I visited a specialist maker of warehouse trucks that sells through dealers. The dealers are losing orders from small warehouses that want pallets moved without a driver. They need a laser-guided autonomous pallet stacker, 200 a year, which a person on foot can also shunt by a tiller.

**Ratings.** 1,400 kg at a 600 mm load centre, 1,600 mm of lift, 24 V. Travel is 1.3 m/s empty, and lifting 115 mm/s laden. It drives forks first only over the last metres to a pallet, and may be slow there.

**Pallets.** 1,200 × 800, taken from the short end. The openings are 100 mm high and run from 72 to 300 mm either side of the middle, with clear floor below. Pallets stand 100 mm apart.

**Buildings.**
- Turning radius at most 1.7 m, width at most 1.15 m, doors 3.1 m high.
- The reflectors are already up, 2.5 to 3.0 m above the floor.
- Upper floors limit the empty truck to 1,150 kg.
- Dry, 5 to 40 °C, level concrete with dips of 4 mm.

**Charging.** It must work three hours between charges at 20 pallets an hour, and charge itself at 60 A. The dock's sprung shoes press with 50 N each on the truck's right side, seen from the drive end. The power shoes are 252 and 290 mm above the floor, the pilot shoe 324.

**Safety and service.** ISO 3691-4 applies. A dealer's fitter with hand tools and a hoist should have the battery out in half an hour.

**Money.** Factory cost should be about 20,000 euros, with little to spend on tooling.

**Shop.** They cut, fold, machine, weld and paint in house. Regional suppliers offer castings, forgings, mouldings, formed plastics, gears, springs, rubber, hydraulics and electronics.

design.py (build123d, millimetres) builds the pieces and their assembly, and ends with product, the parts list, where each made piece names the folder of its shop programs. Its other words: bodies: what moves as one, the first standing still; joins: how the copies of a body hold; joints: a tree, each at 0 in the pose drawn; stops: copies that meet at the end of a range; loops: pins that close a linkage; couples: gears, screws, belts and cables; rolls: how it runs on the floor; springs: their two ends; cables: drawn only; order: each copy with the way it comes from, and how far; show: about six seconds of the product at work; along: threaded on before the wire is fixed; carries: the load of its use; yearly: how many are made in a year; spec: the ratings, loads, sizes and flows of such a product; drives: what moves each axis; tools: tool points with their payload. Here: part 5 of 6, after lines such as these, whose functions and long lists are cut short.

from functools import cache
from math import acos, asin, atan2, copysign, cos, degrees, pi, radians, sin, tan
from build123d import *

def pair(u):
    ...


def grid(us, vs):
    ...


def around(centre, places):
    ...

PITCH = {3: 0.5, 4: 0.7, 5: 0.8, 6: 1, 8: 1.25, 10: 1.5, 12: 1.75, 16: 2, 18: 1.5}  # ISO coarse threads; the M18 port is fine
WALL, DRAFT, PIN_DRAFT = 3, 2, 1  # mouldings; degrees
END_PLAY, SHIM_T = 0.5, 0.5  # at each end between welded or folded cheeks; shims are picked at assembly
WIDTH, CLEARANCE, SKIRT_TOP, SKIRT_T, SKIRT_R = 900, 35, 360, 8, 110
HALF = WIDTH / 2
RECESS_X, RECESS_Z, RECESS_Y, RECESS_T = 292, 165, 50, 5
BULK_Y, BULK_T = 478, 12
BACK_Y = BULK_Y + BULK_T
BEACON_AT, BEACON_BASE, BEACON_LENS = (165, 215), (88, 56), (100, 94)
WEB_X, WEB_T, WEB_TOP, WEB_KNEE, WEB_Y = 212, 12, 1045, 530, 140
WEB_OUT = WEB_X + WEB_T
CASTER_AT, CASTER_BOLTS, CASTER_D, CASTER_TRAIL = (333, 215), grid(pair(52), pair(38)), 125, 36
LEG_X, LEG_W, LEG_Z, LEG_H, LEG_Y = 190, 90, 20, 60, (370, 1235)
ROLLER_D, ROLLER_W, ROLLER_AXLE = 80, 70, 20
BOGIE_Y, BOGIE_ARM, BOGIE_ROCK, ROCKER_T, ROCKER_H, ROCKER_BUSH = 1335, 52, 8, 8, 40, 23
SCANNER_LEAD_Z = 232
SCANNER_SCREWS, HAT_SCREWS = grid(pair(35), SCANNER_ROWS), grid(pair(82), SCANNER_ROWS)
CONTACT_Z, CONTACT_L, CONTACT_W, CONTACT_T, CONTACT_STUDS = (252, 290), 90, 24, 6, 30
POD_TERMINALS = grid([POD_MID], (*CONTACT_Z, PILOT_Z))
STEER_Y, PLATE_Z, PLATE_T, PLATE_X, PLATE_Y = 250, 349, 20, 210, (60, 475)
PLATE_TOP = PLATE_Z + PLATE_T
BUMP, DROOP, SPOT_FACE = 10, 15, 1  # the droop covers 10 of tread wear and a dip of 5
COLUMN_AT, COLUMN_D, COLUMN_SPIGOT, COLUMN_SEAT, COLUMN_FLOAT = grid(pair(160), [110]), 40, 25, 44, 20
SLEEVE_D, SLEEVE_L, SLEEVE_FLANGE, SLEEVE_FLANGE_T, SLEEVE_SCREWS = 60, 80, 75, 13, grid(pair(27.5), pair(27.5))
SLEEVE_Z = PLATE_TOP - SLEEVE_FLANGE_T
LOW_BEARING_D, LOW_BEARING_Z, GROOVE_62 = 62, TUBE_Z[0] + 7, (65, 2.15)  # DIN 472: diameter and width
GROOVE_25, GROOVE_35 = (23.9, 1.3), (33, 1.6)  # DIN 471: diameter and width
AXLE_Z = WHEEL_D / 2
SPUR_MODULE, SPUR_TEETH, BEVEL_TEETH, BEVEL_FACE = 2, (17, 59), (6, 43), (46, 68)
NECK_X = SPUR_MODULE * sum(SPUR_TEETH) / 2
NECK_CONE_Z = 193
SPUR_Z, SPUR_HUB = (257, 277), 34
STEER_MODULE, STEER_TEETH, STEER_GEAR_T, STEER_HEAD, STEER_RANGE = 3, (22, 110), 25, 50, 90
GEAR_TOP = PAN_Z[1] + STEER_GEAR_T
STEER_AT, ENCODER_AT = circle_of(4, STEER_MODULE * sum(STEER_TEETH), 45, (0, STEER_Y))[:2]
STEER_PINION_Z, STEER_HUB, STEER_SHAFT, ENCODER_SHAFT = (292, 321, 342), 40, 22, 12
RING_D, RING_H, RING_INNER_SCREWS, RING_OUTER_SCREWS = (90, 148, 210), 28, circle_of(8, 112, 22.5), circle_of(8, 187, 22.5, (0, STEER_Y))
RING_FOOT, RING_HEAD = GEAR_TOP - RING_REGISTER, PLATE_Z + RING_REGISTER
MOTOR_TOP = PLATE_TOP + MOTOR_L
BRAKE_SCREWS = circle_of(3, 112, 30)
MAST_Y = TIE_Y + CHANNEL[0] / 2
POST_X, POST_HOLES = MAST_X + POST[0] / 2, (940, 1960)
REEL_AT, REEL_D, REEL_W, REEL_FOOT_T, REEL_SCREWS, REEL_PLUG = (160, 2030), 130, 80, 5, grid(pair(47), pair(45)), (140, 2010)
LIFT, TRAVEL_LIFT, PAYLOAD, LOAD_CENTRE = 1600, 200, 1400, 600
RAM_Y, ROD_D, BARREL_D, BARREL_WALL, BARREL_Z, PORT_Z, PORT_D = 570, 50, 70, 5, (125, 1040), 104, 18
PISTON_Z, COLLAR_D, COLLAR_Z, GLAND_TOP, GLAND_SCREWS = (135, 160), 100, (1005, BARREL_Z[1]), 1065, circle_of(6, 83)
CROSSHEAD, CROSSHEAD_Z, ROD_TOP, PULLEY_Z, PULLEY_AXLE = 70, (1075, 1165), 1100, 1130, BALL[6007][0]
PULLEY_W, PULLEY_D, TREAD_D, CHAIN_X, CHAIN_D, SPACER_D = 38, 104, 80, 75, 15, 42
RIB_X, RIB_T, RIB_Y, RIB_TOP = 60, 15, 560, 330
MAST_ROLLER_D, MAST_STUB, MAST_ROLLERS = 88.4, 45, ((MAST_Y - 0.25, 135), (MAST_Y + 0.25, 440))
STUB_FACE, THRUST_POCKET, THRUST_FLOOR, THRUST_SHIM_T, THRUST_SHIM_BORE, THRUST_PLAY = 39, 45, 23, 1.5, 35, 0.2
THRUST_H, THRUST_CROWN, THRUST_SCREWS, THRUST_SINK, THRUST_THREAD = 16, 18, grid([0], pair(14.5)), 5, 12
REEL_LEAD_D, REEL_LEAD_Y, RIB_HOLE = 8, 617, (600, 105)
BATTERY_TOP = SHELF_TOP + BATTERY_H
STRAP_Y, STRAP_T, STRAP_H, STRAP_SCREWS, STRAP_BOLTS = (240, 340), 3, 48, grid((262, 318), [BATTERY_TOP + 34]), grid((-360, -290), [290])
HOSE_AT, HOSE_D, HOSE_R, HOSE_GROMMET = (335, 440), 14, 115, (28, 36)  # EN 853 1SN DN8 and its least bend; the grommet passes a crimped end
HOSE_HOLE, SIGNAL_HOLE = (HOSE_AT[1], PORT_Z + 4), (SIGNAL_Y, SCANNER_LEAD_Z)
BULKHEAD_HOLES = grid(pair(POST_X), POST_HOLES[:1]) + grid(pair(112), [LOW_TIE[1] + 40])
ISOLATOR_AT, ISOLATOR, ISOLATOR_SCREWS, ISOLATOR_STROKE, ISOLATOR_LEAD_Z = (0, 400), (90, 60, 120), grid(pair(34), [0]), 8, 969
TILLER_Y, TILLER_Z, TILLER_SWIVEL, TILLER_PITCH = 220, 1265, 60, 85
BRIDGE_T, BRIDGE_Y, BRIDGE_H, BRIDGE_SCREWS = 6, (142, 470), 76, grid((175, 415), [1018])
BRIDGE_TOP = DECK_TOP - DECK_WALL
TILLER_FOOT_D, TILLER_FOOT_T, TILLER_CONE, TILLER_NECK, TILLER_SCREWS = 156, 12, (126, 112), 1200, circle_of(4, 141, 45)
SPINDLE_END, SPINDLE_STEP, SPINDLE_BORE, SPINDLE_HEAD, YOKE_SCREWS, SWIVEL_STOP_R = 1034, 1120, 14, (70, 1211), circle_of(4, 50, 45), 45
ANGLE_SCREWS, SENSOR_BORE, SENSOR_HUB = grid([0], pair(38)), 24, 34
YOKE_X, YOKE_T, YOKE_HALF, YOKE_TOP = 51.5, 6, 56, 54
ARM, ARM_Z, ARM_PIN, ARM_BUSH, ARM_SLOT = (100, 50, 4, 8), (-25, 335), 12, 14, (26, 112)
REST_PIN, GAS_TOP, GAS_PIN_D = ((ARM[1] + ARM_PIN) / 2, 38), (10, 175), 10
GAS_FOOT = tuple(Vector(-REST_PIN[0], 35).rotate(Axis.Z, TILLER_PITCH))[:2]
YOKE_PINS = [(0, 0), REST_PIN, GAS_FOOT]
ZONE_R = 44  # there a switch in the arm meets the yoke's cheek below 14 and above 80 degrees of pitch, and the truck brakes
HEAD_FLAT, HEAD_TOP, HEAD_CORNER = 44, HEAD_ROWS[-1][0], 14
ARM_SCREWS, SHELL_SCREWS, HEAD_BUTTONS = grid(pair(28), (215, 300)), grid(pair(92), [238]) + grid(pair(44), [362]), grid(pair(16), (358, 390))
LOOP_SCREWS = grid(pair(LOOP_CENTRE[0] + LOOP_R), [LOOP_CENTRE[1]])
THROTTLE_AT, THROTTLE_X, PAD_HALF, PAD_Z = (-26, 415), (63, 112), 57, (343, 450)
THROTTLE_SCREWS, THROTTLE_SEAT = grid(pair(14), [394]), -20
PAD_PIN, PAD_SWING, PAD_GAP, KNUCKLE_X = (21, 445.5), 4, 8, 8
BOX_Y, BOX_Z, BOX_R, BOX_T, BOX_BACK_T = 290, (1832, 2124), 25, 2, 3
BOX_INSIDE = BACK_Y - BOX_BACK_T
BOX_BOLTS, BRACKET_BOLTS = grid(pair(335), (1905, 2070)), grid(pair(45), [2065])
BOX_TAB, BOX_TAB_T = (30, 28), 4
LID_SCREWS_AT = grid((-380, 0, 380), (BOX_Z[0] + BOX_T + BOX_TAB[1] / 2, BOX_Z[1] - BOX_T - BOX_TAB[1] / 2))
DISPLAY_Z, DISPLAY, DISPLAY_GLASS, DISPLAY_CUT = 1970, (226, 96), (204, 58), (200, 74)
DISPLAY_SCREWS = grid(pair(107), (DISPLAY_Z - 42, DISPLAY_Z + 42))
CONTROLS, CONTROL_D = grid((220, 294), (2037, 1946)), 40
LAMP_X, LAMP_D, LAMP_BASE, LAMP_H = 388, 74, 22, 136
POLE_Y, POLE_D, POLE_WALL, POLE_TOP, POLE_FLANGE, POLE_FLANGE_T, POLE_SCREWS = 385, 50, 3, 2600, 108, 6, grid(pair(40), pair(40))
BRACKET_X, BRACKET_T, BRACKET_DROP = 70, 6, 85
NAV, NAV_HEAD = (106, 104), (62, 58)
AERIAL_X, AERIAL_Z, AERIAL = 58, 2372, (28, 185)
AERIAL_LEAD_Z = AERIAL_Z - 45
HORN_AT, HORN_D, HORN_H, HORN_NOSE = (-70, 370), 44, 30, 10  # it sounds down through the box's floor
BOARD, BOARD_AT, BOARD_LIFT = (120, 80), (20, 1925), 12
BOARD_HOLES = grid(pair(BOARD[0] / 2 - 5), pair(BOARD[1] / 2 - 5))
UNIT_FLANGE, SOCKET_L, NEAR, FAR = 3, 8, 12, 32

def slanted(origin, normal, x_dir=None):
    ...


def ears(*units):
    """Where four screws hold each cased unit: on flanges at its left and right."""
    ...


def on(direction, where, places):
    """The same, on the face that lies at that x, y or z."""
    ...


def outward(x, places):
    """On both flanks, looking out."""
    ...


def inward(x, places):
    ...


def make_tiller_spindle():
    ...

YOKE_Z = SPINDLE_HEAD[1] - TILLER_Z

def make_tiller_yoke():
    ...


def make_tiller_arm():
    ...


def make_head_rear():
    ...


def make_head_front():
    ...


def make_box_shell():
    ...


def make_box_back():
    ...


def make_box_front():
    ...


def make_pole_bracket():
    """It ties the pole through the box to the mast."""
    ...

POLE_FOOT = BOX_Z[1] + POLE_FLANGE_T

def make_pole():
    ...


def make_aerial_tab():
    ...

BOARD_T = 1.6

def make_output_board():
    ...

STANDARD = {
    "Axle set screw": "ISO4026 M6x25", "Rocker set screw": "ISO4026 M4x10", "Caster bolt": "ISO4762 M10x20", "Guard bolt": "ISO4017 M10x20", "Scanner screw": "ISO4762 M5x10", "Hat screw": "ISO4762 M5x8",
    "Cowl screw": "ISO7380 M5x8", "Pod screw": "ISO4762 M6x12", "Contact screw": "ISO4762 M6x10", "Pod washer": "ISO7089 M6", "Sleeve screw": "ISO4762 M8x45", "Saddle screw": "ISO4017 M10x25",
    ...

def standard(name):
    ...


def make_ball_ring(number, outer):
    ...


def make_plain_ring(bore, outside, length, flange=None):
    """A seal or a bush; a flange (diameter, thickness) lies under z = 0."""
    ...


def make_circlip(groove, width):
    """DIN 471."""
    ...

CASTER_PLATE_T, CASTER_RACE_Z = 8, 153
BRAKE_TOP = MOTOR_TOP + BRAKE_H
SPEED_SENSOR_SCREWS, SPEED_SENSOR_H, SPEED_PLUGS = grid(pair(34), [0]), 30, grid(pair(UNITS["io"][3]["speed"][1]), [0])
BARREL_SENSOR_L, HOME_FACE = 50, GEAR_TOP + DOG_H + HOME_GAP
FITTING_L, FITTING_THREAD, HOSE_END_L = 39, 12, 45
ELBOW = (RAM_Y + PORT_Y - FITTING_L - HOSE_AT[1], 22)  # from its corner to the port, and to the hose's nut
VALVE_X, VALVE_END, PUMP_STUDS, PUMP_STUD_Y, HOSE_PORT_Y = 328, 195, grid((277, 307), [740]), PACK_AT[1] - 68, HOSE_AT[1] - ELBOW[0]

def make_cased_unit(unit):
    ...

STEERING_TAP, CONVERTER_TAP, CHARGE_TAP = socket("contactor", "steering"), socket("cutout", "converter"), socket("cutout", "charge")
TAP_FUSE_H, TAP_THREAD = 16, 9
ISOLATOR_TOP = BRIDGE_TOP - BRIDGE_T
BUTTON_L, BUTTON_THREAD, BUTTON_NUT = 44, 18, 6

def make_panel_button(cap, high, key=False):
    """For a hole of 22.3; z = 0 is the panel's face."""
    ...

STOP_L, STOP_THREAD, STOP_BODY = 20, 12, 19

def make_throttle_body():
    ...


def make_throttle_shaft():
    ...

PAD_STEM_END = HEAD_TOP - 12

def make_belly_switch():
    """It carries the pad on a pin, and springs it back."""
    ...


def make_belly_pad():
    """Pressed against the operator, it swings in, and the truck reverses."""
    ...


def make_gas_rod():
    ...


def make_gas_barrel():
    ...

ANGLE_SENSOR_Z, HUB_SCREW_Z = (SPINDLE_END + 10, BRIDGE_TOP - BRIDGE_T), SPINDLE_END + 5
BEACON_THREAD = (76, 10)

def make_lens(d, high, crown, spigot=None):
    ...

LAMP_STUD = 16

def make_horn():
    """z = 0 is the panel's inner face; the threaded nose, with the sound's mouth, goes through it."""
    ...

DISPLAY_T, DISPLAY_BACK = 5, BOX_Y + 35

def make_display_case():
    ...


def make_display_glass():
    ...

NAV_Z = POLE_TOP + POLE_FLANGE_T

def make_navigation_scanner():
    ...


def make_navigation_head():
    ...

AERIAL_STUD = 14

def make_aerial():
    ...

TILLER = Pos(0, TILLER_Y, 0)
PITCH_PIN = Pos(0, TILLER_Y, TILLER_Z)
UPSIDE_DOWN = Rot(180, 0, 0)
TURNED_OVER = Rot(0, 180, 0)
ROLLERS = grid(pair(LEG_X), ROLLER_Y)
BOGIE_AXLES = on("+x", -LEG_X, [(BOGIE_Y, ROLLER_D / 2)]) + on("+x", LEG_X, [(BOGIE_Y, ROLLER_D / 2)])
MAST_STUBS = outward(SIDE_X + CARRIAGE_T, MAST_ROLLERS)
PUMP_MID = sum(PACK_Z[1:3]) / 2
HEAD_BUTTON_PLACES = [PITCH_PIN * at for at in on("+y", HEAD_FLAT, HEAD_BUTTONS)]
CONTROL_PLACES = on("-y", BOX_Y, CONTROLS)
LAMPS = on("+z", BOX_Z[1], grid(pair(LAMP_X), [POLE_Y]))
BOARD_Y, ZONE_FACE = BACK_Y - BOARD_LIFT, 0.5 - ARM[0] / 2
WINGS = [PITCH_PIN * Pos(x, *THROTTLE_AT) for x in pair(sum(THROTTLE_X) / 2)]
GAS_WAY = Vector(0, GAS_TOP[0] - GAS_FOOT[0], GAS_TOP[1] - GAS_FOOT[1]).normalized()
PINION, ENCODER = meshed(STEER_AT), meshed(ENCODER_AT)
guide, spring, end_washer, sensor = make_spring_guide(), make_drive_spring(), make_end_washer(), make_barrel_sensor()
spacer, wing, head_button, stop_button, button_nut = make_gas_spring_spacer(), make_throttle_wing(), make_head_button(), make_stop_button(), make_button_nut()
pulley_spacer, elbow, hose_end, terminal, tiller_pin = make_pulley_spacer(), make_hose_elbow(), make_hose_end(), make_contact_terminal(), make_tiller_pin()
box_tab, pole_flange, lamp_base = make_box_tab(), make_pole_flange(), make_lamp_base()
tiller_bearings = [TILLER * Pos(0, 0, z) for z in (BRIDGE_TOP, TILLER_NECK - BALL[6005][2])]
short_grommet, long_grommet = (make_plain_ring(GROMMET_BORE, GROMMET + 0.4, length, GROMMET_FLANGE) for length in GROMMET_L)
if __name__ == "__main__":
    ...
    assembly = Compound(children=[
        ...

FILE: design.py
        *[at * make_ball_ring(6005, True) for at in tiller_bearings],  # Tiller outer ring
        TILLER * make_tiller_spindle(),  # Tiller spindle-1
        TILLER * Pos(0, 0, BRIDGE_TOP - 1.35) * make_circlip(*GROOVE_25),  # Circlip-1
        PITCH_PIN * make_tiller_yoke(),  # Tiller yoke-1
        *[PITCH_PIN * at * standard("Yoke screw") for at in on("+z", YOKE_Z + YOKE_T, YOKE_SCREWS)],  # Yoke screw
        PITCH_PIN * Pos(0, SWIVEL_STOP_R, YOKE_Z) * UPSIDE_DOWN * standard("Swivel dog"),  # Swivel dog-1
        PITCH_PIN * Pos(0, SWIVEL_STOP_R, YOKE_Z + YOKE_T) * standard("Swivel dog nut"),  # Swivel dog nut-1
        *[PITCH_PIN * at * tiller_pin for at in on("+x", 0, YOKE_PINS)],  # Tiller pin
        *[PITCH_PIN * at * standard("Tiller pin clip") for at in outward(YOKE_X + YOKE_T + END_PLAY + 0.02, YOKE_PINS)],  # Tiller pin clip
        PITCH_PIN * make_tiller_arm(),  # Tiller arm-1
        *[PITCH_PIN * at * make_plain_ring(ARM_PIN + 0.05, ARM_BUSH + 0.04, 6, (20, 1)) for at in inward(ARM[0] / 2, [(0, 0)])],  # Arm bush
        PITCH_PIN * Pos(ZONE_FACE, 0, ZONE_R) * Rot(0, 90, 0) * sensor,  # Tiller switch-1
        PITCH_PIN * Pos(ARM[2] - ARM[0] / 2, 0, ZONE_R) * Rot(0, 90, 0) * standard("Tiller switch nut"),  # Tiller switch nut-1
        PITCH_PIN * Pos(-ARM[0] / 2, *GAS_TOP) * Rot(0, 90, 0) * standard("Gas spring pin"),  # Gas spring pin-1
        *[PITCH_PIN * at * spacer for at in outward(0, [GAS_TOP])],  # Gas spring spacer
        PITCH_PIN * slanted((0, *GAS_FOOT), GAS_WAY, (1, 0, 0)).location * make_gas_rod(),  # Gas spring rod-1
        PITCH_PIN * slanted((0, *GAS_TOP), -GAS_WAY, (1, 0, 0)).location * make_gas_barrel(),  # Gas spring barrel-1
        PITCH_PIN * Rot(0, 0, 180) * make_head_front(),  # Head front-1
        PITCH_PIN * make_head_rear(),  # Head rear-1
        *[PITCH_PIN * at * standard("Shell screw") for at in on("+y", WALL, SHELL_SCREWS) + on("+y", THROTTLE_SEAT + 3, THROTTLE_SCREWS) + on("+y", WALL, LOOP_SCREWS)],  # Shell screw
        *[PITCH_PIN * at * standard("Head screw") for at in on("+y", ARM[1] / 2 + WALL, ARM_SCREWS)],  # Head screw
        *[at * head_button for at in HEAD_BUTTON_PLACES],  # Head button
        *[at * Pos(0, 0, -WALL - 6) * standard("Head button nut") for at in [*HEAD_BUTTON_PLACES, PITCH_PIN * Pos(0, 0, HEAD_TOP - 0.35)]],  # Head button nut
        PITCH_PIN * make_belly_switch(),  # Belly switch-1
        PITCH_PIN * make_belly_pad(),  # Belly pad-1
        PITCH_PIN * make_throttle_body(),  # Throttle-1
        PITCH_PIN * Pos(0, *THROTTLE_AT) * Rot(0, 90, 0) * make_throttle_shaft(),  # Throttle shaft-1
        *[at * wing for at in WINGS],  # Throttle wing
        *[at * Pos(0, 0, -13) * UPSIDE_DOWN * standard("Wing set screw") for at in WINGS],  # Wing set screw
        make_box_shell(),  # Box shell-1
        make_box_back(),  # Box back-1
        *[Pos(x, BOX_Y + BOX_T, z) * (TURNED_OVER if z > DISPLAY_Z else Pos()) * box_tab for x, z in LID_SCREWS_AT],  # Box tab
        make_box_front(),  # Box front-1
        make_pole_bracket(),  # Pole bracket-1
        *[at * standard("Box bolt") for at in on("-y", BOX_INSIDE, BOX_BOLTS)],  # Box bolt
        *[at * standard("Bracket bolt") for at in on("-y", BOX_INSIDE - BRACKET_T, BRACKET_BOLTS)],  # Bracket bolt
        *[at * standard("Box front screw") for at in on("-y", BOX_Y, LID_SCREWS_AT)],  # Box front screw
        make_cased_unit("computer"),  # Computer-1
        make_cased_unit("safety"),  # Safety controller-1
        *[at * standard("Box unit screw") for at in on("-y", BOX_INSIDE - UNIT_FLANGE, ears("computer") + ears("safety"))],  # Box unit screw
        *[at * standard("Board standoff") for at in on("-y", BACK_Y, around(BOARD_AT, BOARD_HOLES))],  # Board standoff
        Pos(BOARD_AT[0], BOARD_Y, BOARD_AT[1]) * Rot(90, 0, 0) * make_output_board(),  # Output board-1
        *[at * standard("Board screw") for at in on("-y", BOARD_Y - BOARD_T, around(BOARD_AT, BOARD_HOLES))],  # Board screw
        make_display_case(),  # Display-1
        make_display_glass(),  # Display glass-1
        *[at * standard("Display screw") for at in on("-y", BOX_Y - DISPLAY_T, DISPLAY_SCREWS)],  # Display screw
        *[at * standard("Display nut") for at in on("+y", BOX_Y + BOX_T, DISPLAY_SCREWS)],  # Display nut
        CONTROL_PLACES[0] * make_panel_button(CONTROL_D, 10),  # Power lamp-1
        CONTROL_PLACES[1] * make_panel_button(CONTROL_D, 10),  # Reset button-1
        CONTROL_PLACES[2] * make_panel_button(CONTROL_D, 10),  # Start button-1
        CONTROL_PLACES[3] * make_panel_button(CONTROL_D - 10, 10, key=True),  # Mode switch-1
        *[at * Pos(0, 0, -BOX_T - BUTTON_NUT) * button_nut for at in CONTROL_PLACES],  # Button nut
        *[at * lamp_base for at in LAMPS],  # Lamp base
        *[at * Pos(0, 0, LAMP_BASE) * make_lens(LAMP_D, LAMP_H - LAMP_BASE, 8) for at in LAMPS],  # Lamp lens
        *[at * Pos(0, 0, -BOX_T - BUTTON_NUT) * button_nut for at in LAMPS],  # Button nut
        Pos(*HORN_AT, BOX_Z[0] + BOX_T) * make_horn(),  # Horn-1
        Pos(*HORN_AT, BOX_Z[0] - BUTTON_NUT) * button_nut,  # Button nut-9
        Pos(0, POLE_Y, 0) * make_pole(),  # Pole-1
        *[Pos(0, POLE_Y, z) * pole_flange for z in (BOX_Z[1], POLE_TOP)],  # Pole flange
        Pos(0, POLE_Y, 0) * make_aerial_tab(),  # Aerial tab-1
        *[at * standard("Pole screw") for way, z in (("+z", POLE_FOOT), ("-z", POLE_TOP)) for at in on(way, z, around((0, POLE_Y), POLE_SCREWS))],  # Pole screw
        Pos(AERIAL_X, POLE_Y, AERIAL_Z + BOX_TAB_T) * make_aerial(),  # Aerial-1
        Pos(AERIAL_X, POLE_Y, AERIAL_Z - 6) * standard("Aerial nut"),  # Aerial nut-1
        *[at * long_grommet for at in on("+y", BULK_Y, BULKHEAD_HOLES) + on("-x", WEB_OUT, [SIGNAL_HOLE])],  # Long grommet
        *[at * long_grommet for at in on("+x", HALF - SKIRT_T, POD_TERMINALS) + on("-x", LEG_X - RIB_X, [RIB_HOLE])],  # Long grommet
        on("-x", WEB_OUT, [HOSE_HOLE])[0] * make_plain_ring(HOSE_GROMMET[0], HOSE_GROMMET[1] + 0.4, WEB_T + 2, (44, 2)),  # Hose grommet-1
        *[at * short_grommet for at in on("+y", BOX_INSIDE, grid(pair(POST_X), POST_HOLES[1:])) + on("-y", RECESS_Y + RECESS_T, [(0, SCANNER_LEAD_Z)])],  # Short grommet
        *[at * short_grommet for at in on("+z", BRIDGE_TOP - BRIDGE_T, [BEACON_AT]) + on("-z", SPINDLE_HEAD[1] + YOKE_T, [(0, TILLER_Y)])],  # Short grommet
        Pos(0, POLE_Y, BOX_Z[1] - BOX_T - BRACKET_T) * short_grommet,  # Short grommet-6
        on("+y", BOX_INSIDE, [REEL_PLUG])[0] * short_grommet,  # Short grommet-7
        Pos(POLE_D / 2, POLE_Y, AERIAL_LEAD_Z) * Rot(0, -90, 0) * make_plain_ring(6, 12.4, 5, (16, 2)),  # Pole grommet-1
        Pos(0, POLE_Y, NAV_Z) * make_navigation_scanner(),  # Navigation scanner-1
        Pos(0, POLE_Y, NAV_Z + NAV[1]) * make_navigation_head(),  # Navigation head-1
    ])


# ---------------------------------------------------------------- what the pieces are

S235, S355, S500, DC01, C45, ALLOY, CASE_STEEL = "mild steel S235", "structural steel S355", "structural steel S500MC", "steel DC01", "steel C45", "alloy steel 42CrMo4", "case-hardening steel 16MnCr5"
GREY, DARK, LIGHT, ZINC, BRIGHT = "#66747a paint", "#3c4248 paint", "#8a969b paint", "zinc steel", "steel"
BLACK, DARK_PLASTIC, RED, ALUMINIUM = "black plastic", "#3c4248 plastic", "#d8202c plastic", "aluminium"

MADE = {
    (S500, GREY): ["Bulkhead"],
    (S500, DARK): ["Fork rib"],
    (S355, GREY): ["Skirt", "Web", "Shelf", "Leg", "Leg cheek", "Leg gusset", "Ram foot", "Mast pad", "Guide sill"],
    (S235, GREY): ["Ledge", "Battery fence", "Hood tab", "Stop bracket", "Guard band", "Guard top", "Guard back", "Box tab", "Pole", "Pole flange", "Aerial tab"],
    (DC01, GREY): ["Box shell", "Box back", "Box front"],
    (DC01, LIGHT): ["Scanner cowl"],
    (S235, DARK): ["Recess panel", "Scanner bracket", "Tiller bridge", "Tiller yoke", "Tiller arm", "Battery strap", "Switch rail", "Wire lug", "Fork nose", "Steady cap", "Beacon foot"],
    (S235, "#525c62 paint"): ["Cable post"],
    (S355, DARK): ["Mast channel", "Lower tie", "Middle tie", "Top tie", "Ram steady", "Mast head", "Carriage plate", "Carriage side", "Fork", "Anchor block",
                   "Drive plate", "Spring saddle", "Ram base", "Ram barrel", "Ram collar", "Crosshead"],
    (S235, ZINC): ["Roller washer", "End washer", "Steering dog", "Pole bracket", "Gas spring spacer", "Pulley spacer", "Bearing spacer", "Bridge shim"],
    (S355, ZINC): ["Bogie rocker"],
    (C45, ZINC): ["Spring guide", "Tiller spindle", "Chain pulley"],
    (C45, "blackened steel"): ["Roller axle", "Pulley axle", "Tiller pin", "Steering gear"],
    (S235, BRIGHT): ["Cup spacer", "Cup retainer", "Shaft washer"],
    (C45, BRIGHT): ["Cone spacer", "Crown spacer", "Wheel spacer"],
    (ALLOY, BRIGHT): ["Wheel shaft"],
    (ALLOY, "blackened steel"): ["Steering pinion"],
    (CASE_STEEL, BRIGHT): ["Spur wheel", "Motor pinion"],
    (C45, "chrome"): ["Ram rod"],
    ("hardened shaft steel", BRIGHT): ["Guide column"],
    ("aluminium 6061-T6", ALUMINIUM): ["Guide tube"],
    ("ductile iron", DARK): ["Gear case", "Case cover", "Ram gland"],
    ("cast iron", "cast iron"): ["Ram piston"],
    ("spring steel", "blackened steel"): ["Drive spring"],
    ("aluminium 6061-T6", DARK): ["Tiller housing"],
    ("aluminium 5052-H32", ALUMINIUM): ["Controller panel"],
    ("copper", "copper"): ["Contact bar", "Pilot bar"],
    ("acetal (POM)", "white plastic"): ["Encoder gear"],
    ("ABS", "#e8a820 plastic"): ["Hood"],
    ("ABS", DARK_PLASTIC): ["Deck"],
    ("PA6-GF30", DARK_PLASTIC): ["Head front", "Head rear"],
    ("PC-ABS V0", "#66747a plastic"): ["Charging pod"],
    ("PC", "clear"): ["Mast screen"],
    ("FR4", "green plastic"): ["Output board"]}


def thread(male, d, start, end, places=((0, 0),), axis="z", pitch=None):
    k = "xyz".index(axis)
    return [{"male": male, "d": d, "pitch": pitch or PITCH[d], "from": [*at[:k], start, *at[k:]], "to": [*at[:k], end, *at[k:]]} for at in places]


def tap_thread(at, axis):
    k = "xyz".index(axis)
    return thread(False, 6, at[k], at[k] - TAP_THREAD, [at[:k] + at[k + 1:]], axis)


BUTTON = {"threads": thread(True, 22, 0, -BUTTON_THREAD, pitch=1.5)}
BARREL = {"threads": thread(True, 12, 0, BARREL_SENSOR_L - 8, pitch=1)}
SPRINGY = {"material": "spring steel", "flexible": True}
NBR, BRONZE, TAPE = {"material": "rubber NBR"}, {"material": "phosphor bronze"}, {"material": "phenolic laminate"}
TAP_FUSE = {"threads": thread(True, 6, 0, -7)}

# What is sold as a unit, and its parts: name, finish, grams
BOUGHT = {
    "BEARING 6204": [("Roller inner ring", BRIGHT, 45), ("Roller outer ring", BRIGHT, 61)],
    "BEARING 6005": [("Tiller inner ring", BRIGHT, 35), ("Tiller outer ring", BRIGHT, 45)],
    "tapered roller bearing 30204": [("Neck cone", BRIGHT, 80), ("Neck cup", BRIGHT, 42)],
    "tapered roller bearing 32007": [("Outer wheel cone", BRIGHT, 150), ("Outer wheel cup", BRIGHT, 70)],
    "tapered roller bearing 32008": [("Inner wheel cone", BRIGHT, 185), ("Inner wheel cup", BRIGHT, 85)],
    "sealed ball bearing 6007-2RS": [("Pulley inner ring", BRIGHT, 70), ("Pulley outer ring", BRIGHT, 85)],
    "sealed linear ball bearing 40 x 60 x 80 with pilot flange, 2.2 kN": [("Guide sleeve", BRIGHT, 1060)],
    "sealed self-aligning linear ball bearing 40 x 62 x 80, 5 kN": [("Lower guide bearing", BLACK, 330)],
    "circlip DIN 472 62": [("Tube circlip", "blackened steel", 11, SPRINGY)],
    "polyurethane load roller 80 x 70 for 6204, 700 kg": [("Load roller", "#b5482a plastic", 1050)],
    "swivel caster 125 x 50, polyurethane, 600 kg": [("Caster plate", ZINC, 1100), ("Caster fork", ZINC, 1000), ("Caster wheel", "#b5482a plastic", 1500)],
    "polyurethane drive wheel 230 x 75, five holes on 76": [("Drive rim", DARK, 5200), ("Drive tyre", "#b5482a plastic", 1300)],
    "spiral bevel reducer set 6 to 43, lapped": [("Crown wheel", BRIGHT, 2100), ("Bevel pinion", BRIGHT, 300, {"threads": thread(False, 10, SPUR_Z[1] - 0.5, SPUR_Z[1] - 20.5)})],
    "sealed four-point slewing ring 90 x 210 x 28": [
        ("Slewing inner ring", BRIGHT, 2150), ("Slewing outer ring", BRIGHT, 3550, {"threads": thread(False, 8, RING_HEAD, RING_HEAD - RING_H, around((0, -STEER_Y), RING_OUTER_SCREWS))})],
    "induction motor 24 V 1.5 kW, 3,000 rpm": [("Traction motor", ALUMINIUM, 15000, {"threads": thread(False, 6, MOTOR_TOP, MOTOR_TOP - 17, BRAKE_SCREWS)}), ("Traction rotor", BRIGHT, 9500)],
    "spring-applied brake 24 V 30 W, 10 N m": [("Brake", ZINC, 3200, {"threads": thread(False, 4, BRAKE_TOP, BRAKE_TOP - 10, SPEED_SENSOR_SCREWS)}), ("Brake disc", BRIGHT, 250)],
    "safety incremental encoder 24 V, bearingless, two separate outputs": [("Speed sensor", BLACK, 130)],
    "servo gear motor 24 V 400 W with 50 to 1 planetary head": [
        ("Steering motor", "#22262a paint", 4300), ("Steering shaft", BRIGHT, 400, {"threads": thread(False, 10, STEER_PINION_Z[0] + 0.5, STEER_PINION_Z[0] + 20.5)})],
    "safety absolute multiturn encoder 24 V, CANopen Safety": [("Steering encoder", ALUMINIUM, 650), ("Encoder shaft", BRIGHT, 100)],
    "inductive switch M12, 24 V, range 4": [("Home switch", "brass", 25, BARREL)],
    "inductive switch M12, 24 V, range 4, normally closed": [("Tiller switch", "brass", 25, BARREL)],
    "diffuse light sensor M12, 24 V, with test input": [("Tip sensor", "brass", 25, BARREL)],
    "shaft seal DIN 3760 40 x 55 x 8": [("Oil seal", "black rubber", 15, NBR)],
    "shaft seal DIN 3760 50 x 72 x 8": [("Wheel seal", "black rubber", 28, NBR)],
    "sealing end cap 62 x 8": [("End cap", "black rubber", 30, NBR)],
    "guide tape 15 x 2.5": [("Rod band", "#8a6a3c plastic", 8, TAPE)],
    "guide tape 9.5 x 2.5": [("Piston band", "#8a6a3c plastic", 5, TAPE)],
    "hose grommet 36 x 28 x 14": [("Hose grommet", "black rubber", 8, NBR)],
    "piston seal 60 x 52 x 5.6": [("Piston seal", "black rubber", 5, NBR)],
    "cable grommet 12 x 6 x 5": [("Pole grommet", "black rubber", 1, NBR)],
    "cable grommet 25 x 20 x 6": [("Short grommet", "black rubber", 3, NBR)],
    "cable grommet 25 x 20 x 18": [("Long grommet", "black rubber", 5, NBR)],
    "sintered breather M5": [("Breather", "brass", 2, {"threads": thread(True, 5, 0, -4)})],
    "wiper 50 x 56 x 4": [("Rod wiper", "black rubber", 3, NBR)],
    "wrapped bush ISO 3547 20 x 23 x 8, PTFE-lined": [("Rocker bush", "bronze", 6, BRONZE)],
    "flanged bronze bush 12 x 14 x 7": [("Arm bush", "bronze", 4, BRONZE)],
    "shim ring DIN 988 35 x 45 x 0.5": [("Wheel shim", BRIGHT, 3)],
    "shim ring DIN 988 40 x 50 x 0.5": [("Crown shim", BRIGHT, 3)],
    "shim ring DIN 988 20 x 28 x 0.5": [("Neck shim", BRIGHT, 1)],
    "spring pin ISO 8752 6 x 40": [("Pinion pin", "blackened steel", 6, {"material": "spring steel"})],
    "screw plug DIN 908 M10 x 1 with copper ring": [("Oil plug", ZINC, 8, {"threads": thread(True, 10, 0, -8, pitch=1)})],
    "taper screw plug DIN 906 M10 x 1": [("Level plug", ZINC, 4, {"threads": thread(True, 10, 0, -8, pitch=1)})],
    "gearbox breather plug M10 x 1": [("Breather plug", "brass", 14, {"threads": thread(True, 10, 0, -8, pitch=1)})],
    "cable clamp block, rubber-lined, for 8 mm": [("Lead clamp", BLACK, 20)],
    "enclosed spring cable reel, 2 m, for 24 V, Ethernet and four signal cores": [("Cable reel", "#22262a paint", 1600)],
    "passive sensor hub 24 V with Ethernet feed-through": [("Sensor hub", BLACK, 90)],
    "screw-in cable terminal M6, 16 mm2": [("Contact terminal", "brass", 15, {"threads": thread(True, 6, 0, 0.5 - CONTACT_T)})],
    "circlip DIN 471 25": [("Circlip", "blackened steel", 2, SPRINGY)],
    "circlip DIN 471 35": [("Pulley circlip", "blackened steel", 4, SPRINGY)],
    "parallel key DIN 6885 12 x 8 x 40": [("Crown key", BRIGHT, 28)],
    "parallel key DIN 6885 6 x 6 x 20": [("Spur key", BRIGHT, 5)],
    "parallel key DIN 6885 6 x 6 x 28": [("Steering key", BRIGHT, 7)],
    "adjustable combined mast roller 88.4 with weld-in stub 45": [
        ("Mast roller stub", BRIGHT, 860, {"material": S355, "threads": thread(False, 5, THRUST_FLOOR, THRUST_FLOOR - THRUST_THREAD, THRUST_SCREWS)}), ("Mast roller", BRIGHT, 750)],
    "side roller in its housing 45, as sold with the combined roller 88.4": [("Side roller", BRIGHT, 190)],
    "shim ring DIN 988 35 x 45 x 1.5": [("Side roller shim", BRIGHT, 7)],
    "leaf chain anchor M16 for LH0846": [("Chain anchor", ZINC, 260, {"threads": thread(True, 16, 20, -48)})],
    "hose burst valve M18 x 1.5 with face seal": [("Burst valve", ZINC, 110, {"threads": thread(True, PORT_D, 0, -FITTING_THREAD) + thread(False, PORT_D, FITTING_L, FITTING_L - FITTING_THREAD - 2)})],
    "long adjustable stud elbow M18 x 1.5, ISO 8434": [
        ("Hose elbow", ZINC, 190, {"threads": thread(True, PORT_D, 0, -FITTING_THREAD) + thread(True, PORT_D, ELBOW[1], ELBOW[1] + 10, [(0, ELBOW[0])], "x")})],
    "crimped hose end DN8 with swivel nut M18 x 1.5": [("Hose end", ZINC, 75, {"threads": thread(False, PORT_D, 0, 10)})],
    # with check, relief and proportional lowering valves
    "hydraulic power pack 24 V 2.2 kW": [
        ("Pump unit", "#22262a paint", 13700, {"threads": thread(False, PORT_D, HOSE_PORT_Y, HOSE_PORT_Y - FITTING_THREAD - 2, [(HOSE_AT[0], PUMP_MID)], "y")}), ("Oil tank", "white plastic", 5600)],
    "LiFePO4 battery 24 V 180 Ah with protection and thermistors": [("Battery", "#2b3036 paint", 60000, {"threads": thread(False, 8, BATTERY_TOP, BATTERY_TOP - 16, STRAP_BOLTS)})],
    "AC traction controller 24 V 200 A": [("Traction controller", ALUMINIUM, 1700)],
    "pump controller 24 V 200 A": [("Pump controller", ALUMINIUM, 1000)],
    "time-lag fuse 250 A in holder": [("Main fuse", BLACK, 180)],
    "terminal fuse 15 A": [("Converter fuse", BLACK, 15, TAP_FUSE)],
    "terminal fuse 40 A": [("Steering fuse", BLACK, 15, TAP_FUSE)],
    "terminal fuse 80 A": [("Charge fuse", BLACK, 15, TAP_FUSE)],
    "emergency battery disconnect switch 24 V 250 A, latching": [
        ("Battery isolator", BLACK, 520, {"threads": thread(False, 5, ISOLATOR_TOP, ISOLATOR_TOP - 12, ISOLATOR_SCREWS)}), ("Isolator knob", RED, 50)],
    "line contactor 24 V 250 A with mirror contact": [("Line contactor", BLACK, 650, {"threads": tap_thread(STEERING_TAP, "z")})],
    "safety contactor 24 V 250 A with mirror contact": [("Safety contactor", BLACK, 650, {"threads": tap_thread(CONVERTER_TAP, "z") + tap_thread(CHARGE_TAP, "y")})],
    "charge contactor 24 V 100 A with auxiliary contact": [("Charge contactor", BLACK, 380)],
    "precharge resistor 10 ohm 50 W, fused": [("Precharge resistor", ALUMINIUM, 60)],
    "edge trim for 12 mm plate": [("Edge trim", "black rubber", 45, {"material": "rubber EPDM"})],
    "rubber-lined cable clip for 10 mm": [("Cable clip", ZINC, 8)],
    "panel horn 22 mm, 24 V 3 W, 105 dB at 1 m": [("Horn", BLACK, 70, {"threads": thread(True, 22, 0, -HORN_NOSE, pitch=1.5)})],
    "isolated converter 24 V to 24 V 240 W, fused": [("Converter", ALUMINIUM, 480)],
    "servo drive 24 V 40 A, fused": [("Steering drive", ALUMINIUM, 550)],
    "safety input and output module 24 V with speed monitor, CANopen Safety": [("Input module", BLACK, 1100)],
    "navigation computer 24 V 25 W with radio": [("Computer", ALUMINIUM, 1900)],
    "safety controller 24 V 6 W": [("Safety controller", "#e8c020 plastic", 750)],
    "magnetic switch 24 V": [("Mast switch", BLACK, 45)],

    "draw-wire encoder 24 V, 2 m": [("Height encoder", ALUMINIUM, 450)],
    "pallet camera 24 V 6 W": [("Pallet camera", BLACK, 300)],
    "safety edge 26 x 6": [("Bumper edge", "black rubber", 130, {"material": "rubber EPDM"})],
    "safety laser scanner 24 V 6 W": [("Safety scanner", "#b9c0c2 plastic", 800, {"threads": thread(False, 5, 0, -10, SCANNER_SCREWS, "y")}), ("Scanner window", BLACK, 300)],
    "navigation laser scanner 24 V 12 W with its spindle motor": [("Navigation scanner", "#1f3558 paint", 1900, {"threads": thread(False, 6, 0, 13, POLE_SCREWS)}), ("Navigation head", BLACK, 250)],
    "radio aerial 2.4 and 5 GHz": [("Aerial", BLACK, 110, {"threads": thread(True, 12, 0, -AERIAL_STUD, pitch=1)})],
    "compact emergency stop button 22 mm, two channels, 20 deep": [("Stop button", RED, 40, {"threads": thread(True, 22, 0, -STOP_THREAD, pitch=1.5)})],
    "pilot lamp 22 mm 24 V": [("Power lamp", "white plastic", 40, BUTTON)],
    "push button 22 mm, grey": [("Reset button", "#c5cbcd plastic", 45, BUTTON)],
    "push button 22 mm, green": [("Start button", "#1fa37c plastic", 45, BUTTON)],
    "key switch 22 mm": [("Mode switch", "#22262a plastic", 70, BUTTON)],
    "ring nut M22 x 1.5": [("Button nut", BLACK, 3, {"threads": thread(False, 22, 0, BUTTON_NUT, pitch=1.5)})],
    "push button 12 mm": [("Head button", BLACK, 8, {"threads": thread(True, 12, 0, -14, pitch=1)})],
    "body-contact switch with sprung pad": [("Belly switch", BLACK, 30, {"threads": thread(True, 12, HEAD_TOP, PAD_STEM_END, pitch=1)}), ("Belly pad", RED, 170)],
    "throttle with centring spring, Hall effect": [("Throttle", BLACK, 60), ("Throttle shaft", BRIGHT, 80)],
    "throttle wing": [("Throttle wing", "#1fa39a plastic", 45, {"threads": thread(False, 4, -14, -3.05)})],
    "gas spring 8/18, 350 N": [("Gas spring rod", "chrome", 60), ("Gas spring barrel", "#22262a paint", 110)],
    "hollow-shaft angle sensor 24 V, two channels": [("Swivel sensor", BLACK, 130), ("Swivel sensor hub", ALUMINIUM, 35, {"threads": thread(False, 4, -SENSOR_HUB / 2, -SENSOR_BORE / 2, [(0, HUB_SCREW_Z)], "y")})],
    "LED beacon 24 V 5 W": [("Beacon base", "#8a969b plastic", 140, {"threads": thread(False, BEACON_THREAD[0], BEACON_BASE[1], BEACON_BASE[1] - BEACON_THREAD[1], pitch=2)}),
                            ("Beacon lens", "#f03038 plastic", 160, {"threads": thread(True, BEACON_THREAD[0], 0, -BEACON_THREAD[1], pitch=2)})],
    "LED signal lamp 24 V 3 W": [("Lamp base", BLACK, 90, {"threads": thread(True, 22, 0, -LAMP_STUD, pitch=1.5)}), ("Lamp lens", "#e8a020 plastic", 110)],
    "text display 24 V 3 W": [("Display", "#22262a plastic", 380), ("Display glass", "#5c9c88 plastic", 60)]}

PIECES = {name: {"folder": name.lower().replace(" ", "_"), "material": material, "finish": finish} for (material, finish), names in MADE.items() for name in names}
PIECES |= {name: {"bought": unit, "finish": finish, "grams": grams, **dict(*more)} for unit, parts in BOUGHT.items() for name, finish, grams, *more in parts}
PIECES |= {name: {"bought": designation} for name, designation in STANDARD.items()}


def named(*kinds):
    """Copies: "Web-2" is itself, "Web" is Web-1, and "Web 1 2" or "Web 1..4" are those."""
    found = []
    for kind in kinds:
        name = kind.rstrip("0123456789. ")
        spans = [[int(n) for n in word.split("..")] for word in kind[len(name):].split()] or [[1]]
        found += [kind] if name.endswith("-") else [f"{name}-{n}" for span in spans for n in range(span[0], span[-1] + 1)]
    return found


def joined(how, *pairs):
    """Each pair names two lists of copies that match one to one, or several copies and the one that they all join."""
    return [[a, b, how] for first, second in pairs for a, b in zip(named(first), named(second) * len(named(first)))]


# ---------------------------------------------------------------- how they move

BODIES = {
    "frame": named("Bulkhead"),
    "drive plate": named("Drive plate", "Guide sleeve 1 2", "Sleeve screw 1..8", "Guide tube 1 2", "Lower guide bearing 1 2", "Tube circlip 1 2",
                         "Slewing outer ring", "Outer ring screw 1..8", "Steering stop 1 2", "Home switch", "Home switch nut",
                         "Traction motor", "Motor screw 1..4", "Brake", "Brake screw 1..3", "Speed sensor", "Speed sensor screw 1 2", "Steering motor", "Steering encoder", "Gear head screw 1..8"),
    "gear case": named("Gear case", "Case cover", "Cover O-ring-1", "Oil plug", "Breather plug", "Level plug", "End cap", "Cover screw 1..6", "Oil seal", "Wheel seal", "Inner wheel cup", "Outer wheel cup",
                       "Neck cup 1 2", "Cup spacer", "Cup retainer", "Retainer screw 1..4", "Steering gear", "Lid screw 1..6", "Lid dowel 1 2", "Steering dog", "Dog screw 1 2", "Slewing inner ring", "Inner ring screw 1..8"),
    "drive wheel": named("Wheel shaft", "Inner wheel cone", "Outer wheel cone", "Crown spacer", "Crown shim", "Wheel spacer", "Wheel shim", "Crown wheel", "Crown key 1 2",
                         "Drive rim", "Drive tyre", "Wheel bolt 1..5", "Shaft washer", "Shaft bolt-1"),
    "bevel shaft": named("Bevel pinion", "Neck cone 1 2", "Cone spacer", "Neck shim 1 2", "Spur wheel", "Spur key", "End washer-1", "Shaft bolt-2"),
    "rotor": named("Traction rotor", "Motor pinion", "Pinion pin", "Brake disc"),
    "steering pinion": named("Steering shaft", "Steering pinion", "Steering key", "End washer-2", "Shaft bolt-3"),
    "encoder gear": named("Encoder shaft", "Encoder gear", "Encoder set screw"),
    "carriage": named("Carriage plate", "Carriage side 1 2", "Fork 1 2", "Fork rib 1..4", "Fork nose 1 2", "Anchor block 1 2", "Wire lug", "Mast roller stub 1..4", "Switch magnet 1 2", "Pallet camera",
                      "Camera screw 1..4", "Tip sensor 1 2", "Tip sensor nut 1 2", "Sensor hub", "Hub screw 1..4", "Lead clamp", "Clamp screw 1 2", "Long grommet-9",
                      "Chain anchor 3 4", "Anchor nut 3 4", "Anchor lock nut 3 4", "Side roller shim 1..4", "Side roller 1..4", "Side roller screw 1..8"),
    "ram": named("Ram rod", "Ram piston", "Piston seal", "Piston band", "Piston O-ring-1", "Piston screw", "Crosshead", "Crosshead set screw 1 2", "Pulley axle",
                 "Pulley spacer 1 2", "Bearing spacer 1 2", "Pulley inner ring 1..4", "Pulley circlip 1 2"),
    **{f"pulley {k}": named(f"Chain pulley-{k}", f"Pulley outer ring {2 * k - 1} {2 * k}") for k in (1, 2)},
    **{f"mast roller {k}": [f"Mast roller-{k}"] for k in range(1, 5)},
    **{f"bogie {k}": named(*[f"{kind} {2 * k - 1} {2 * k}" for kind in ("Bogie rocker", "Rocker bush", "Roller axle")],
                           *[f"{kind} {4 * k - 3}..{4 * k}" for kind in ("Rocker set screw", "Roller washer", "Roller inner ring")]) for k in (1, 2)},
    **{f"load roller {k}": named(f"Load roller-{k}", f"Roller outer ring {2 * k - 1} {2 * k}") for k in range(1, 5)},
    **{f"caster {k}": [f"Caster fork-{k}"] for k in (1, 2)},
    **{f"caster wheel {k}": [f"Caster wheel-{k}"] for k in (1, 2)},
    "yoke": named("Tiller spindle", "Tiller inner ring 1 2", "Circlip", "Swivel sensor hub", "Hub set screw", "Tiller yoke", "Short grommet-5", "Yoke screw 1..4", "Swivel dog", "Swivel dog nut", "Tiller pin 1..3", "Tiller pin clip 1..6"),
    "tiller": named("Tiller arm", "Arm bush 1 2", "Tiller switch", "Tiller switch nut", "Gas spring pin", "Gas spring spacer 1 2", "Head front", "Head rear", "Shell screw 1..8", "Head screw 1..4",
                    "Head button 1..4", "Head button nut 1..5", "Belly switch", "Throttle"),
    "belly pad": named("Belly pad"),
    "isolator": named("Isolator knob"),
    "gas rod": named("Gas spring rod"),
    "gas barrel": named("Gas spring barrel"),
    "throttle": named("Throttle shaft", "Throttle wing 1 2", "Wing set screw 1 2"),
    "navigation head": named("Navigation head")}

JOINS = joined(
    "weld", ("Leg 1 2", "Bulkhead"), ("Leg cheek 1..4", "Leg 1 2"), ("Leg gusset 1 2", "Leg 1 2"), ("Leg gusset 1 2", "Bulkhead"), ("Ram foot", "Bulkhead"), ("Leg 1 2", "Ram foot"),
    ("Mast pad 1 2", "Bulkhead"), ("Web 1 2", "Bulkhead"), ("Web 1 2", "Leg 1 2"), ("Shelf 1 2", "Web 1 2"), ("Shelf 1 2", "Bulkhead"), ("Shelf 1 2", "Skirt"), ("Skirt", "Bulkhead"), ("Web 1 2", "Skirt"),
    ("Recess panel", "Skirt"), ("Ledge 1 2", "Skirt"), ("Hood tab 1..4", "Bulkhead"), ("Stop bracket 1 2", "Bulkhead"), ("Web 1 2", "Guide sill"),
    ("Guard top", "Guard band"), ("Guard back", "Guard band"), ("Guard back", "Guard top"),
    *[(f"{part} 1 2", f"{level_name} tie") for part in ("Mast channel", "Cable post") for level_name in ("Lower", "Middle", "Top")], ("Cable post 1 2", "Mast channel 1 2"),
    ("Switch rail", "Middle tie"), ("Switch rail", "Top tie"), ("Ram steady", "Middle tie"),
    ("Carriage side 1 2", "Carriage plate"), ("Fork 1 2", "Carriage plate"), ("Fork rib 1..4", "Carriage plate"), ("Fork rib 1 2", "Fork-1"), ("Fork rib 3 4", "Fork-2"), ("Fork nose 1 2", "Fork 1 2"),
    ("Anchor block 1 2", "Carriage plate"), ("Wire lug", "Carriage side-1"), ("Ram barrel", "Ram base"), ("Ram collar", "Ram barrel"),
    ("Mast roller stub 1 2", "Carriage side-1"), ("Mast roller stub 3 4", "Carriage side-2"), ("Battery fence", "Shelf-1"),
    ("Box back", "Box shell"), ("Box tab 1..6", "Box shell"), ("Pole flange 1 2", "Pole"), ("Aerial tab", "Pole"))
JOINS += joined(
    "press", ("Roller outer ring 1 3 5 7", "Load roller 1..4"), ("Roller outer ring 2 4 6 8", "Load roller 1..4"), ("Rocker bush 1..4", "Bogie rocker 1..4"),
    ("Wheel seal", "Gear case"), ("End cap", "Case cover"), ("Oil seal", "Steering gear"),
    ("Inner wheel cup", "Gear case"), ("Outer wheel cup", "Case cover"), ("Neck cup 1 2", "Gear case"), ("Inner wheel cone", "Wheel shaft"), ("Outer wheel cone", "Wheel shaft"), ("Neck cone 1 2", "Bevel pinion"),
    ("Lid dowel 1 2", "Steering gear"), ("Pinion pin", "Motor pinion"),
    ("Pulley outer ring 1 3", "Chain pulley 1 2"), ("Pulley outer ring 2 4", "Chain pulley 1 2"),
    ("Tiller outer ring 1 2", "Tiller housing"), ("Tiller inner ring 1 2", "Tiller spindle"),
    ("Arm bush 1 2", "Tiller arm"), ("Gas spring pin", "Tiller arm"), ("Board standoff 1..4", "Box back"))
JOINS += joined(
    "press", ("Long grommet 1..4", "Bulkhead"), ("Long grommet-5", "Web-2"), ("Long grommet 6..8", "Skirt"), ("Long grommet-9", "Fork rib-3"), ("Hose grommet", "Web-2"),
    ("Short grommet 1 2 7", "Box back"), ("Short grommet-3", "Recess panel"), ("Short grommet-4", "Tiller bridge"), ("Short grommet-5", "Tiller yoke"),
    ("Short grommet-6", "Pole bracket"), ("Pole grommet", "Pole"), ("Edge trim 1 2", "Web 1 2"))
JOINS += joined("press", ("Brake disc", "Traction rotor"))
# Circlips are spread with pliers and close in their grooves
JOINS += joined("snap", ("Circlip", "Tiller spindle"), ("Pulley circlip 1 2", "Pulley axle"), ("Tube circlip 1 2", "Guide tube 1 2"))
JOINS += joined("glue", ("Bumper edge", "Guard band"), ("Switch magnet 1 2", "Carriage side-2"))

LEFT, RIGHT, AHEAD, BEHIND, BELOW, ABOVE = [-1, 0, 0], [1, 0, 0], [0, -1, 0], [0, 1, 0], [0, 0, -1], [0, 0, 1]


def joint(kind, name, parent, child, at, axis, span=None, **more):
    return {"name": name, "type": kind, "on": parent, "moves": child, "at": list(at), "axis": list(axis), **({"range": list(span)} if span else {}), **more}


def wheel(name, parent, at, axis=RIGHT):
    return joint("hinge", name, parent, name, at, axis)


def on_tiller(y, z, x=0):
    return [x, TILLER_Y + y, TILLER_Z + z]


JOINTS = [
    joint("slide", "suspension", "frame", "drive plate", (*COLUMN_AT[1], (LOW_BEARING_Z + SLEEVE_Z + SLEEVE_L) / 2), ABOVE, (-DROOP, BUMP)),
    joint("hinge", "steering", "drive plate", "gear case", (0, STEER_Y, (RING_FOOT + RING_HEAD) / 2), ABOVE, pair(STEER_RANGE)),
    joint("hinge", "traction", "gear case", "drive wheel", (0, STEER_Y, AXLE_Z), RIGHT),
    wheel("bevel shaft", "gear case", (NECK_X, STEER_Y, NECK_CONE_Z), ABOVE),
    wheel("rotor", "gear case", (0, STEER_Y, GEAR_TOP), ABOVE),  # its bearings are in the motor, on the same axis as the case
    wheel("steering pinion", "drive plate", (*STEER_AT, PLATE_TOP), ABOVE),
    wheel("encoder gear", "drive plate", (*ENCODER_AT, PLATE_TOP), ABOVE),
    joint("slide", "lift", "frame", "carriage", (0, MAST_Y, MAST_ROLLERS[1][1]), ABOVE, (0, LIFT)),
    joint("slide", "ram", "frame", "ram", (0, RAM_Y, GLAND_TOP), ABOVE, (0, LIFT / 2)),
    *[wheel(f"pulley {k}", "ram", (x, RAM_Y, PULLEY_Z)) for k, x in enumerate(pair(CHAIN_X), 1)],
    *[wheel(f"mast roller {k}", "carriage", (at * Pos(0, 0, 24)).position) for k, at in enumerate(MAST_STUBS, 1)],
    # On the floor a bogie lies level; it rocks over a joint or a ramp's edge, with the forks raised to travel
    *[joint("hinge", f"bogie {k}", "frame", f"bogie {k}", at.position, RIGHT, pair(BOGIE_ROCK), after={"lift": TRAVEL_LIFT}, holds_by="load") for k, at in enumerate(BOGIE_AXLES, 1)],
    *[wheel(f"load roller {k}", f"bogie {(k + 1) // 2}", (*at, ROLLER_D / 2)) for k, at in enumerate(ROLLERS, 1)],
    *[wheel(f"caster {k}", "frame", (x, CASTER_AT[1], CASTER_RACE_Z), ABOVE) for k, x in enumerate(pair(CASTER_AT[0]), 1)],
    *[wheel(f"caster wheel {k}", f"caster {k}", (x, CASTER_AT[1] + CASTER_TRAIL, CASTER_D / 2)) for k, x in enumerate(pair(CASTER_AT[0]), 1)],
    joint("hinge", "tiller swivel", "frame", "yoke", (0, TILLER_Y, TILLER_NECK), ABOVE, pair(TILLER_SWIVEL), holds_by="hand"),
    joint("hinge", "tiller pitch", "yoke", "tiller", on_tiller(0, 0), RIGHT, (0, TILLER_PITCH), holds_by="hand"),  # let go, the gas spring raises it
    wheel("gas rod", "yoke", on_tiller(*GAS_FOOT)),
    joint("slide", "gas barrel", "gas rod", "gas barrel", on_tiller(*GAS_TOP), GAS_WAY),
    joint("hinge", "throttle", "tiller", "throttle", on_tiller(*THROTTLE_AT), RIGHT, pair(30), holds_by="hand"),  # let go, its own spring centres it
    joint("hinge", "belly pad", "tiller", "belly pad", on_tiller(*PAD_PIN), RIGHT, (0, PAD_SWING), holds_by="hand"),  # let go, its own spring returns it
    joint("slide", "isolator", "frame", "isolator", (*ISOLATOR_AT, ISOLATOR_TOP), BELOW, (0, ISOLATOR_STROKE), holds_by=named("Isolator knob", "Battery isolator")),
    wheel("navigation head", "frame", (0, POLE_Y, NAV_Z + NAV[1]), ABOVE)]

STOPS = [("suspension", BUMP, "Drive plate-1", "Spring saddle-1"), ("suspension", -DROOP, "Guide tube-1", "Guide sill-1"),
         *[(f"bogie {k}", at, f"Roller axle-{2 * k - 1}", f"Leg cheek-{k}") for k in (1, 2) for at in pair(BOGIE_ROCK)],
         ("lift", LIFT, "Carriage side-1", "Mast head-1"), ("ram", 0, "Ram piston-1", "Ram base-1"), ("ram", LIFT / 2, "Ram piston-1", "Ram gland-1"),
         ("tiller swivel", -TILLER_SWIVEL, "Swivel dog-1", "Swivel stop-2"), ("tiller swivel", TILLER_SWIVEL, "Swivel dog-1", "Swivel stop-1"),
         ("tiller pitch", 0, "Tiller arm-1", "Tiller pin-2"), ("tiller pitch", TILLER_PITCH, "Tiller arm-1", "Tiller pin-3")]

COUPLES = [
    {"follows": "bevel shaft", "drive": "traction", "ratio": -BEVEL_TEETH[1] / BEVEL_TEETH[0], "between": named("Bevel pinion", "Crown wheel"), "unit": True},
    {"follows": "rotor", "drive": "bevel shaft", "ratio": -SPUR_TEETH[1] / SPUR_TEETH[0], "between": named("Motor pinion", "Spur wheel")},
    *[{"follows": small.lower(), "drive": "steering", "ratio": -STEER_TEETH[1] / STEER_TEETH[0], "between": named(small, "Steering gear")} for small in ("Steering pinion", "Encoder gear")],
    {"follows": "ram", "drive": "lift", "ratio": 0.5, "cable": True}]  # it is the ram that drives the carriage, through the chains


# ---------------------------------------------------------------- how they go together

def put(way, travel, *kinds):
    """One step for each kind of piece; a list of kinds goes in together."""
    steps = [[kind] if kind[0] == "@" else named(*kind) if isinstance(kind, list) else named(kind) for kind in kinds]
    return [{"put": copies, "from": list(way), "travel": travel} for copies in steps]


def threaded_in(kind, *moves):
    return [{"put": named(kind), "path": [list(move) for move in moves]}]


def from_both_sides(travel, *kinds, half=1):
    """The first half of the copies from the left, the second from the right."""
    return [step for kind in kinds for step in put(LEFT, travel, f"{kind} 1..{half}") + put(RIGHT, travel, f"{kind} {half + 1}..{2 * half}")]


def aside(name, first, steps):
    return [{"group": name, "steps": [{"put": named(*first) if isinstance(first, list) else named(first)}, *steps]}]


def group(name, first, steps, way, travel):
    """Built aside on its first piece, then put in."""
    return aside(name, first, steps) + put(way, travel, "@" + name)


def bearings(kind, *numbers):
    """Both rings of each go in together."""
    return [[f"{kind} {side} ring-{k}" for side in ("inner", "outer")] for k in numbers]


def bogie(k, way):
    """The rear roller goes in with the rockers; the front axle follows through the cheek."""
    front_roller, rear_roller = 2 * k - 1, 2 * k
    roller = lambda n, way: group(f"roller {n}", f"Load roller-{n}", put(LEFT, 30, *bearings("Roller", 2 * n - 1)) + put(RIGHT, 30, *bearings("Roller", 2 * n)), way, 100)
    rocker = lambda n, side: group(f"rocker {n}", f"Bogie rocker-{n}", put(side, 15, f"Rocker bush-{n}"), side, 30)
    return (group(f"bogie {k}", f"Roller axle-{rear_roller}", roller(rear_roller, RIGHT) + put(LEFT, 30, f"Roller washer-{4 * k - 1}") + put(RIGHT, 30, f"Roller washer-{4 * k}")
                  + rocker(2 * k - 1, LEFT) + rocker(2 * k, RIGHT) + put(ABOVE, 20, f"Rocker set screw {4 * k - 2} {4 * k}"), BEHIND, 120)
            + put(way, 120, f"Roller axle-{4 + k}") + roller(front_roller, ABOVE) + put(ABOVE, 70, f"Roller washer {4 * k - 3} {4 * k - 2}") + put(way, 120, f"Roller axle-{front_roller}")
            + put(ABOVE, 40, f"Rocker set screw {4 * k - 3} {4 * k - 1}"))


def laid_in(kind):
    return [{"put": named(kind), "in_place": "wound"}]


def radial(at):
    return list(at.x_axis.direction)


def chain_anchors(*numbers):
    return [step for k in numbers for step in group(f"anchor {k}", f"Chain anchor-{k}", put(BELOW, 70, f"Anchor lock nut-{k}"), ABOVE, 60) + put(BELOW, 45, f"Anchor nut-{k}")]


def guide_tube(k):
    return group(f"tube {k}", f"Guide tube-{k}", put(BELOW, 100, f"Lower guide bearing-{k}") + put(BELOW, 15, f"Tube circlip-{k}"), BELOW, 20)


CHASSIS_ORDER = (
    [{"put": named("Bulkhead")}] + put(BEHIND, 200, "Leg 1 2", "Leg gusset 1 2", "Ram foot", "Mast pad 1 2") + from_both_sides(40, "Leg cheek", half=2)
    + put(AHEAD, 520, "Web 1 2", "Shelf 1 2", "Guide sill", "Recess panel", "Skirt") + put(ABOVE, 200, "Battery fence") + put(ABOVE, 30, "Ledge 1 2") + put(AHEAD, 60, "Hood tab 1..4", "Stop bracket 1 2")
    + bogie(1, LEFT) + bogie(2, RIGHT) + put(ABOVE, 40, "Axle set screw 1..4")
    + put(BELOW, 180, *[[f"Caster {part}-{k}" for part in ("plate", "fork", "wheel")] for k in (1, 2)], "Caster bolt 1..8")
    + group("guard", "Guard band", put(ABOVE, 20, "Guard top") + put(BEHIND, 30, "Guard back") + put(AHEAD, 180, "Bumper edge"), AHEAD, 30) + put(BEHIND, 40, "Guard bolt 1..4"))

MAST_ORDER = (
    group("mast", "Lower tie", put(BEHIND, 40, "Mast channel 1 2") + put(AHEAD, 40, "Middle tie", "Top tie", "Switch rail") + from_both_sides(40, "Cable post")
          + put(BEHIND, 140, "Ram steady", "Mast switch 1..3", "Switch screw 1..6", "Height encoder", "Height encoder screw 1..4") + chain_anchors(1, 2), BEHIND, 1000) + put(AHEAD, 40, "Mast bolt 1..8")
    + group("carriage", "Carriage plate", put(AHEAD, 40, "Carriage side 1 2", "Anchor block 1 2") + put(BELOW, 80, "Fork 1 2") + put(BELOW, 320, "Fork rib 1..4", "Fork nose 1 2")
            + put(RIGHT, 40, "Wire lug")
            # each stub is welded in bare, its tapped holes level, and its roller goes on when it has cooled
            + [step for k, way in enumerate((LEFT, LEFT, RIGHT, RIGHT), 1) for step in put(way, 40, [f"Mast roller stub-{k}", f"Mast roller-{k}"])]
            # mast and carriage are measured as welded, and the shims picked to suit
            + from_both_sides(40, "Side roller shim", "Side roller", half=2) + from_both_sides(40, "Side roller screw", half=4)
            + put(LEFT, 20, "Switch magnet 1 2") + put(AHEAD, 50, "Pallet camera", "Camera screw 1..4", "Sensor hub", "Hub screw 1..4", "Lead clamp", "Clamp screw 1 2") + put(RIGHT, 22, "Long grommet-9")
            + put(BEHIND, 70, "Tip sensor 1 2") + put(AHEAD, 50, "Tip sensor nut 1 2") + chain_anchors(3, 4), ABOVE, 2100)
    + aside("ram", "Ram barrel", put(ABOVE, 40, "Ram collar") + put(BELOW, 30, "Ram base")
            + group("piston", "Ram piston", put(BELOW, 20, "Piston seal") + laid_in("Piston band") + put(ABOVE, 20, "Piston O-ring-1", "Ram rod") + put(BELOW, 40, "Piston screw"), ABOVE, 920)
            + group("gland", "Ram gland", laid_in("Rod band") + put(ABOVE, 30, "Rod wiper") + put(AHEAD, 20, "Breather"), ABOVE, 160) + put(ABOVE, 50, "Gland screw 1..6"))
    + [{"put": ["@ram"], "path": [[0, 0, 25], [0, 5, 0], [0, 0, 875]]}]  # it is lowered clear of the steady, then set into it
    + put(BEHIND, 60, "Steady cap", "Cap screw 1 2") + put(BEHIND, 40, "Ram set screw") + put(AHEAD, 100, "Burst valve", "Hose elbow-1") + put(RIGHT, 30, "Hose end-1")
    + group("crosshead", "Crosshead", put(RIGHT, 150, "Pulley axle") + put(ABOVE, 30, "Crosshead set screw-2") + from_both_sides(70, "Pulley spacer")
            + [step for k, (way, back) in enumerate(((LEFT, RIGHT), (RIGHT, LEFT)), 1)
               for step in group(f"pulley {k}", f"Chain pulley-{k}", put(back, 20, *bearings("Pulley", 2 * k - 1)) + put(way, 20, f"Bearing spacer-{k}", *bearings("Pulley", 2 * k)), way, 70)]
            + from_both_sides(15, "Pulley circlip"), ABOVE, 40)
    + put(BEHIND, 20, "Crosshead set screw-1") + put(BEHIND, 140, "Cable reel", "Reel screw 1..4") + put(ABOVE, 40, "Mast head", "Mast head bolt 1..4"))

DRIVE_ORDER = (
    group("drive unit", "Gear case", put(LEFT, 60, ["Inner wheel cone", "Inner wheel cup"], "Wheel seal") + put(LEFT, 130, "Wheel shaft") + put(RIGHT, 90, "Crown spacer", "Crown shim")
          + threaded_in("Crown key-1", (0, 0, 6), (70, 0, 0)) + threaded_in("Crown key-2", (0, 0, -6), (70, 0, 0))
          + group("bevel shaft", "Bevel pinion", put(ABOVE, 100, "Neck shim-2", ["Neck cone-1", "Neck cup-1"], "Cone spacer", "Neck shim-1", "Cup spacer", ["Neck cone-2", "Neck cup-2"])
                  + put(RIGHT, 15, "Spur key"), ABOVE, 150) + put(RIGHT, 80, "Crown wheel", "Wheel shim", "Wheel spacer")
          + group("cover", "Case cover", put(LEFT, 25, "Cover O-ring-1") + put(RIGHT, 20, "Oil plug"), RIGHT, 50)
          + put(RIGHT, 40, "Cover screw 1..6", ["Outer wheel cone", "Outer wheel cup"], "Shaft washer", "Shaft bolt-1", "End cap", "Level plug")
          + put(ABOVE, 60, "Cup retainer", "Retainer screw 1..4", "Spur wheel", "End washer-1", "Shaft bolt-2") + group("lid", "Steering gear", put(BELOW, 20, "Lid dowel 1 2"), ABOVE, 60)
          + put(ABOVE, 60, "Oil seal", "Lid screw 1..6", "Steering dog", "Dog screw 1 2", ["Slewing inner ring", "Slewing outer ring"], "Inner ring screw 1..8")
          + put(LEFT, 80, ["Drive rim", "Drive tyre"], "Wheel bolt 1..5")
          + group("plate", "Drive plate", put(ABOVE, 50, "Guide sleeve 1 2") + guide_tube(1) + guide_tube(2) + put(ABOVE, 60, "Sleeve screw 1..8") + put(BELOW, 45, "Steering stop 1 2"), ABOVE, 260)
          + put(ABOVE, 60, "Outer ring screw 1..8", "Home switch", "Home switch nut", "Breather plug")
          + group("motor", ["Traction motor", "Traction rotor"], put(BELOW, 50, "Motor pinion") + put(RIGHT, 50, "Pinion pin"), ABOVE, 130)
          + put(ABOVE, 80, "Motor screw 1..4", ["Brake", "Brake disc"], "Brake screw 1..3", "Speed sensor", "Speed sensor screw 1 2")
          + group("steering motor", ["Steering motor", "Steering shaft"], put(radial(PINION), 15, "Steering key") + put(BELOW, 60, "Steering pinion", "End washer-2", "Shaft bolt-3"), ABOVE, 100)
          + group("encoder", ["Steering encoder", "Encoder shaft"], put(BELOW, 60, "Encoder gear") + put(radial(ENCODER), 25, "Encoder set screw"), ABOVE, 100) + put(ABOVE, 40, "Gear head screw 1..8"), ABOVE, 1100)
    + put(ABOVE, 450, "Guide column 1 2") + put(BELOW, 30, "End washer 3 4", "Column bolt 1 2")
    # The saddles go on, and come off, over slack springs. The columns' heads are tightened with the plate run up to its stop.
    + put(ABOVE, 160, "Drive spring 1 2", "Spring guide 1 2", "Spring saddle 1 2") + from_both_sides(30, "Saddle screw", half=4) + put(ABOVE, 45, "Guide washer 1 2", "Guide bolt 1 2")
    # The jack screws then wind the springs on by 53, and have 11 left to follow the tread's wear
    + [step for k in (1, 2) for step in group(f"jack {k}", f"Jack screw-{k}", put(BELOW, 100, f"Jack nut-{k}"), ABOVE, 90)])
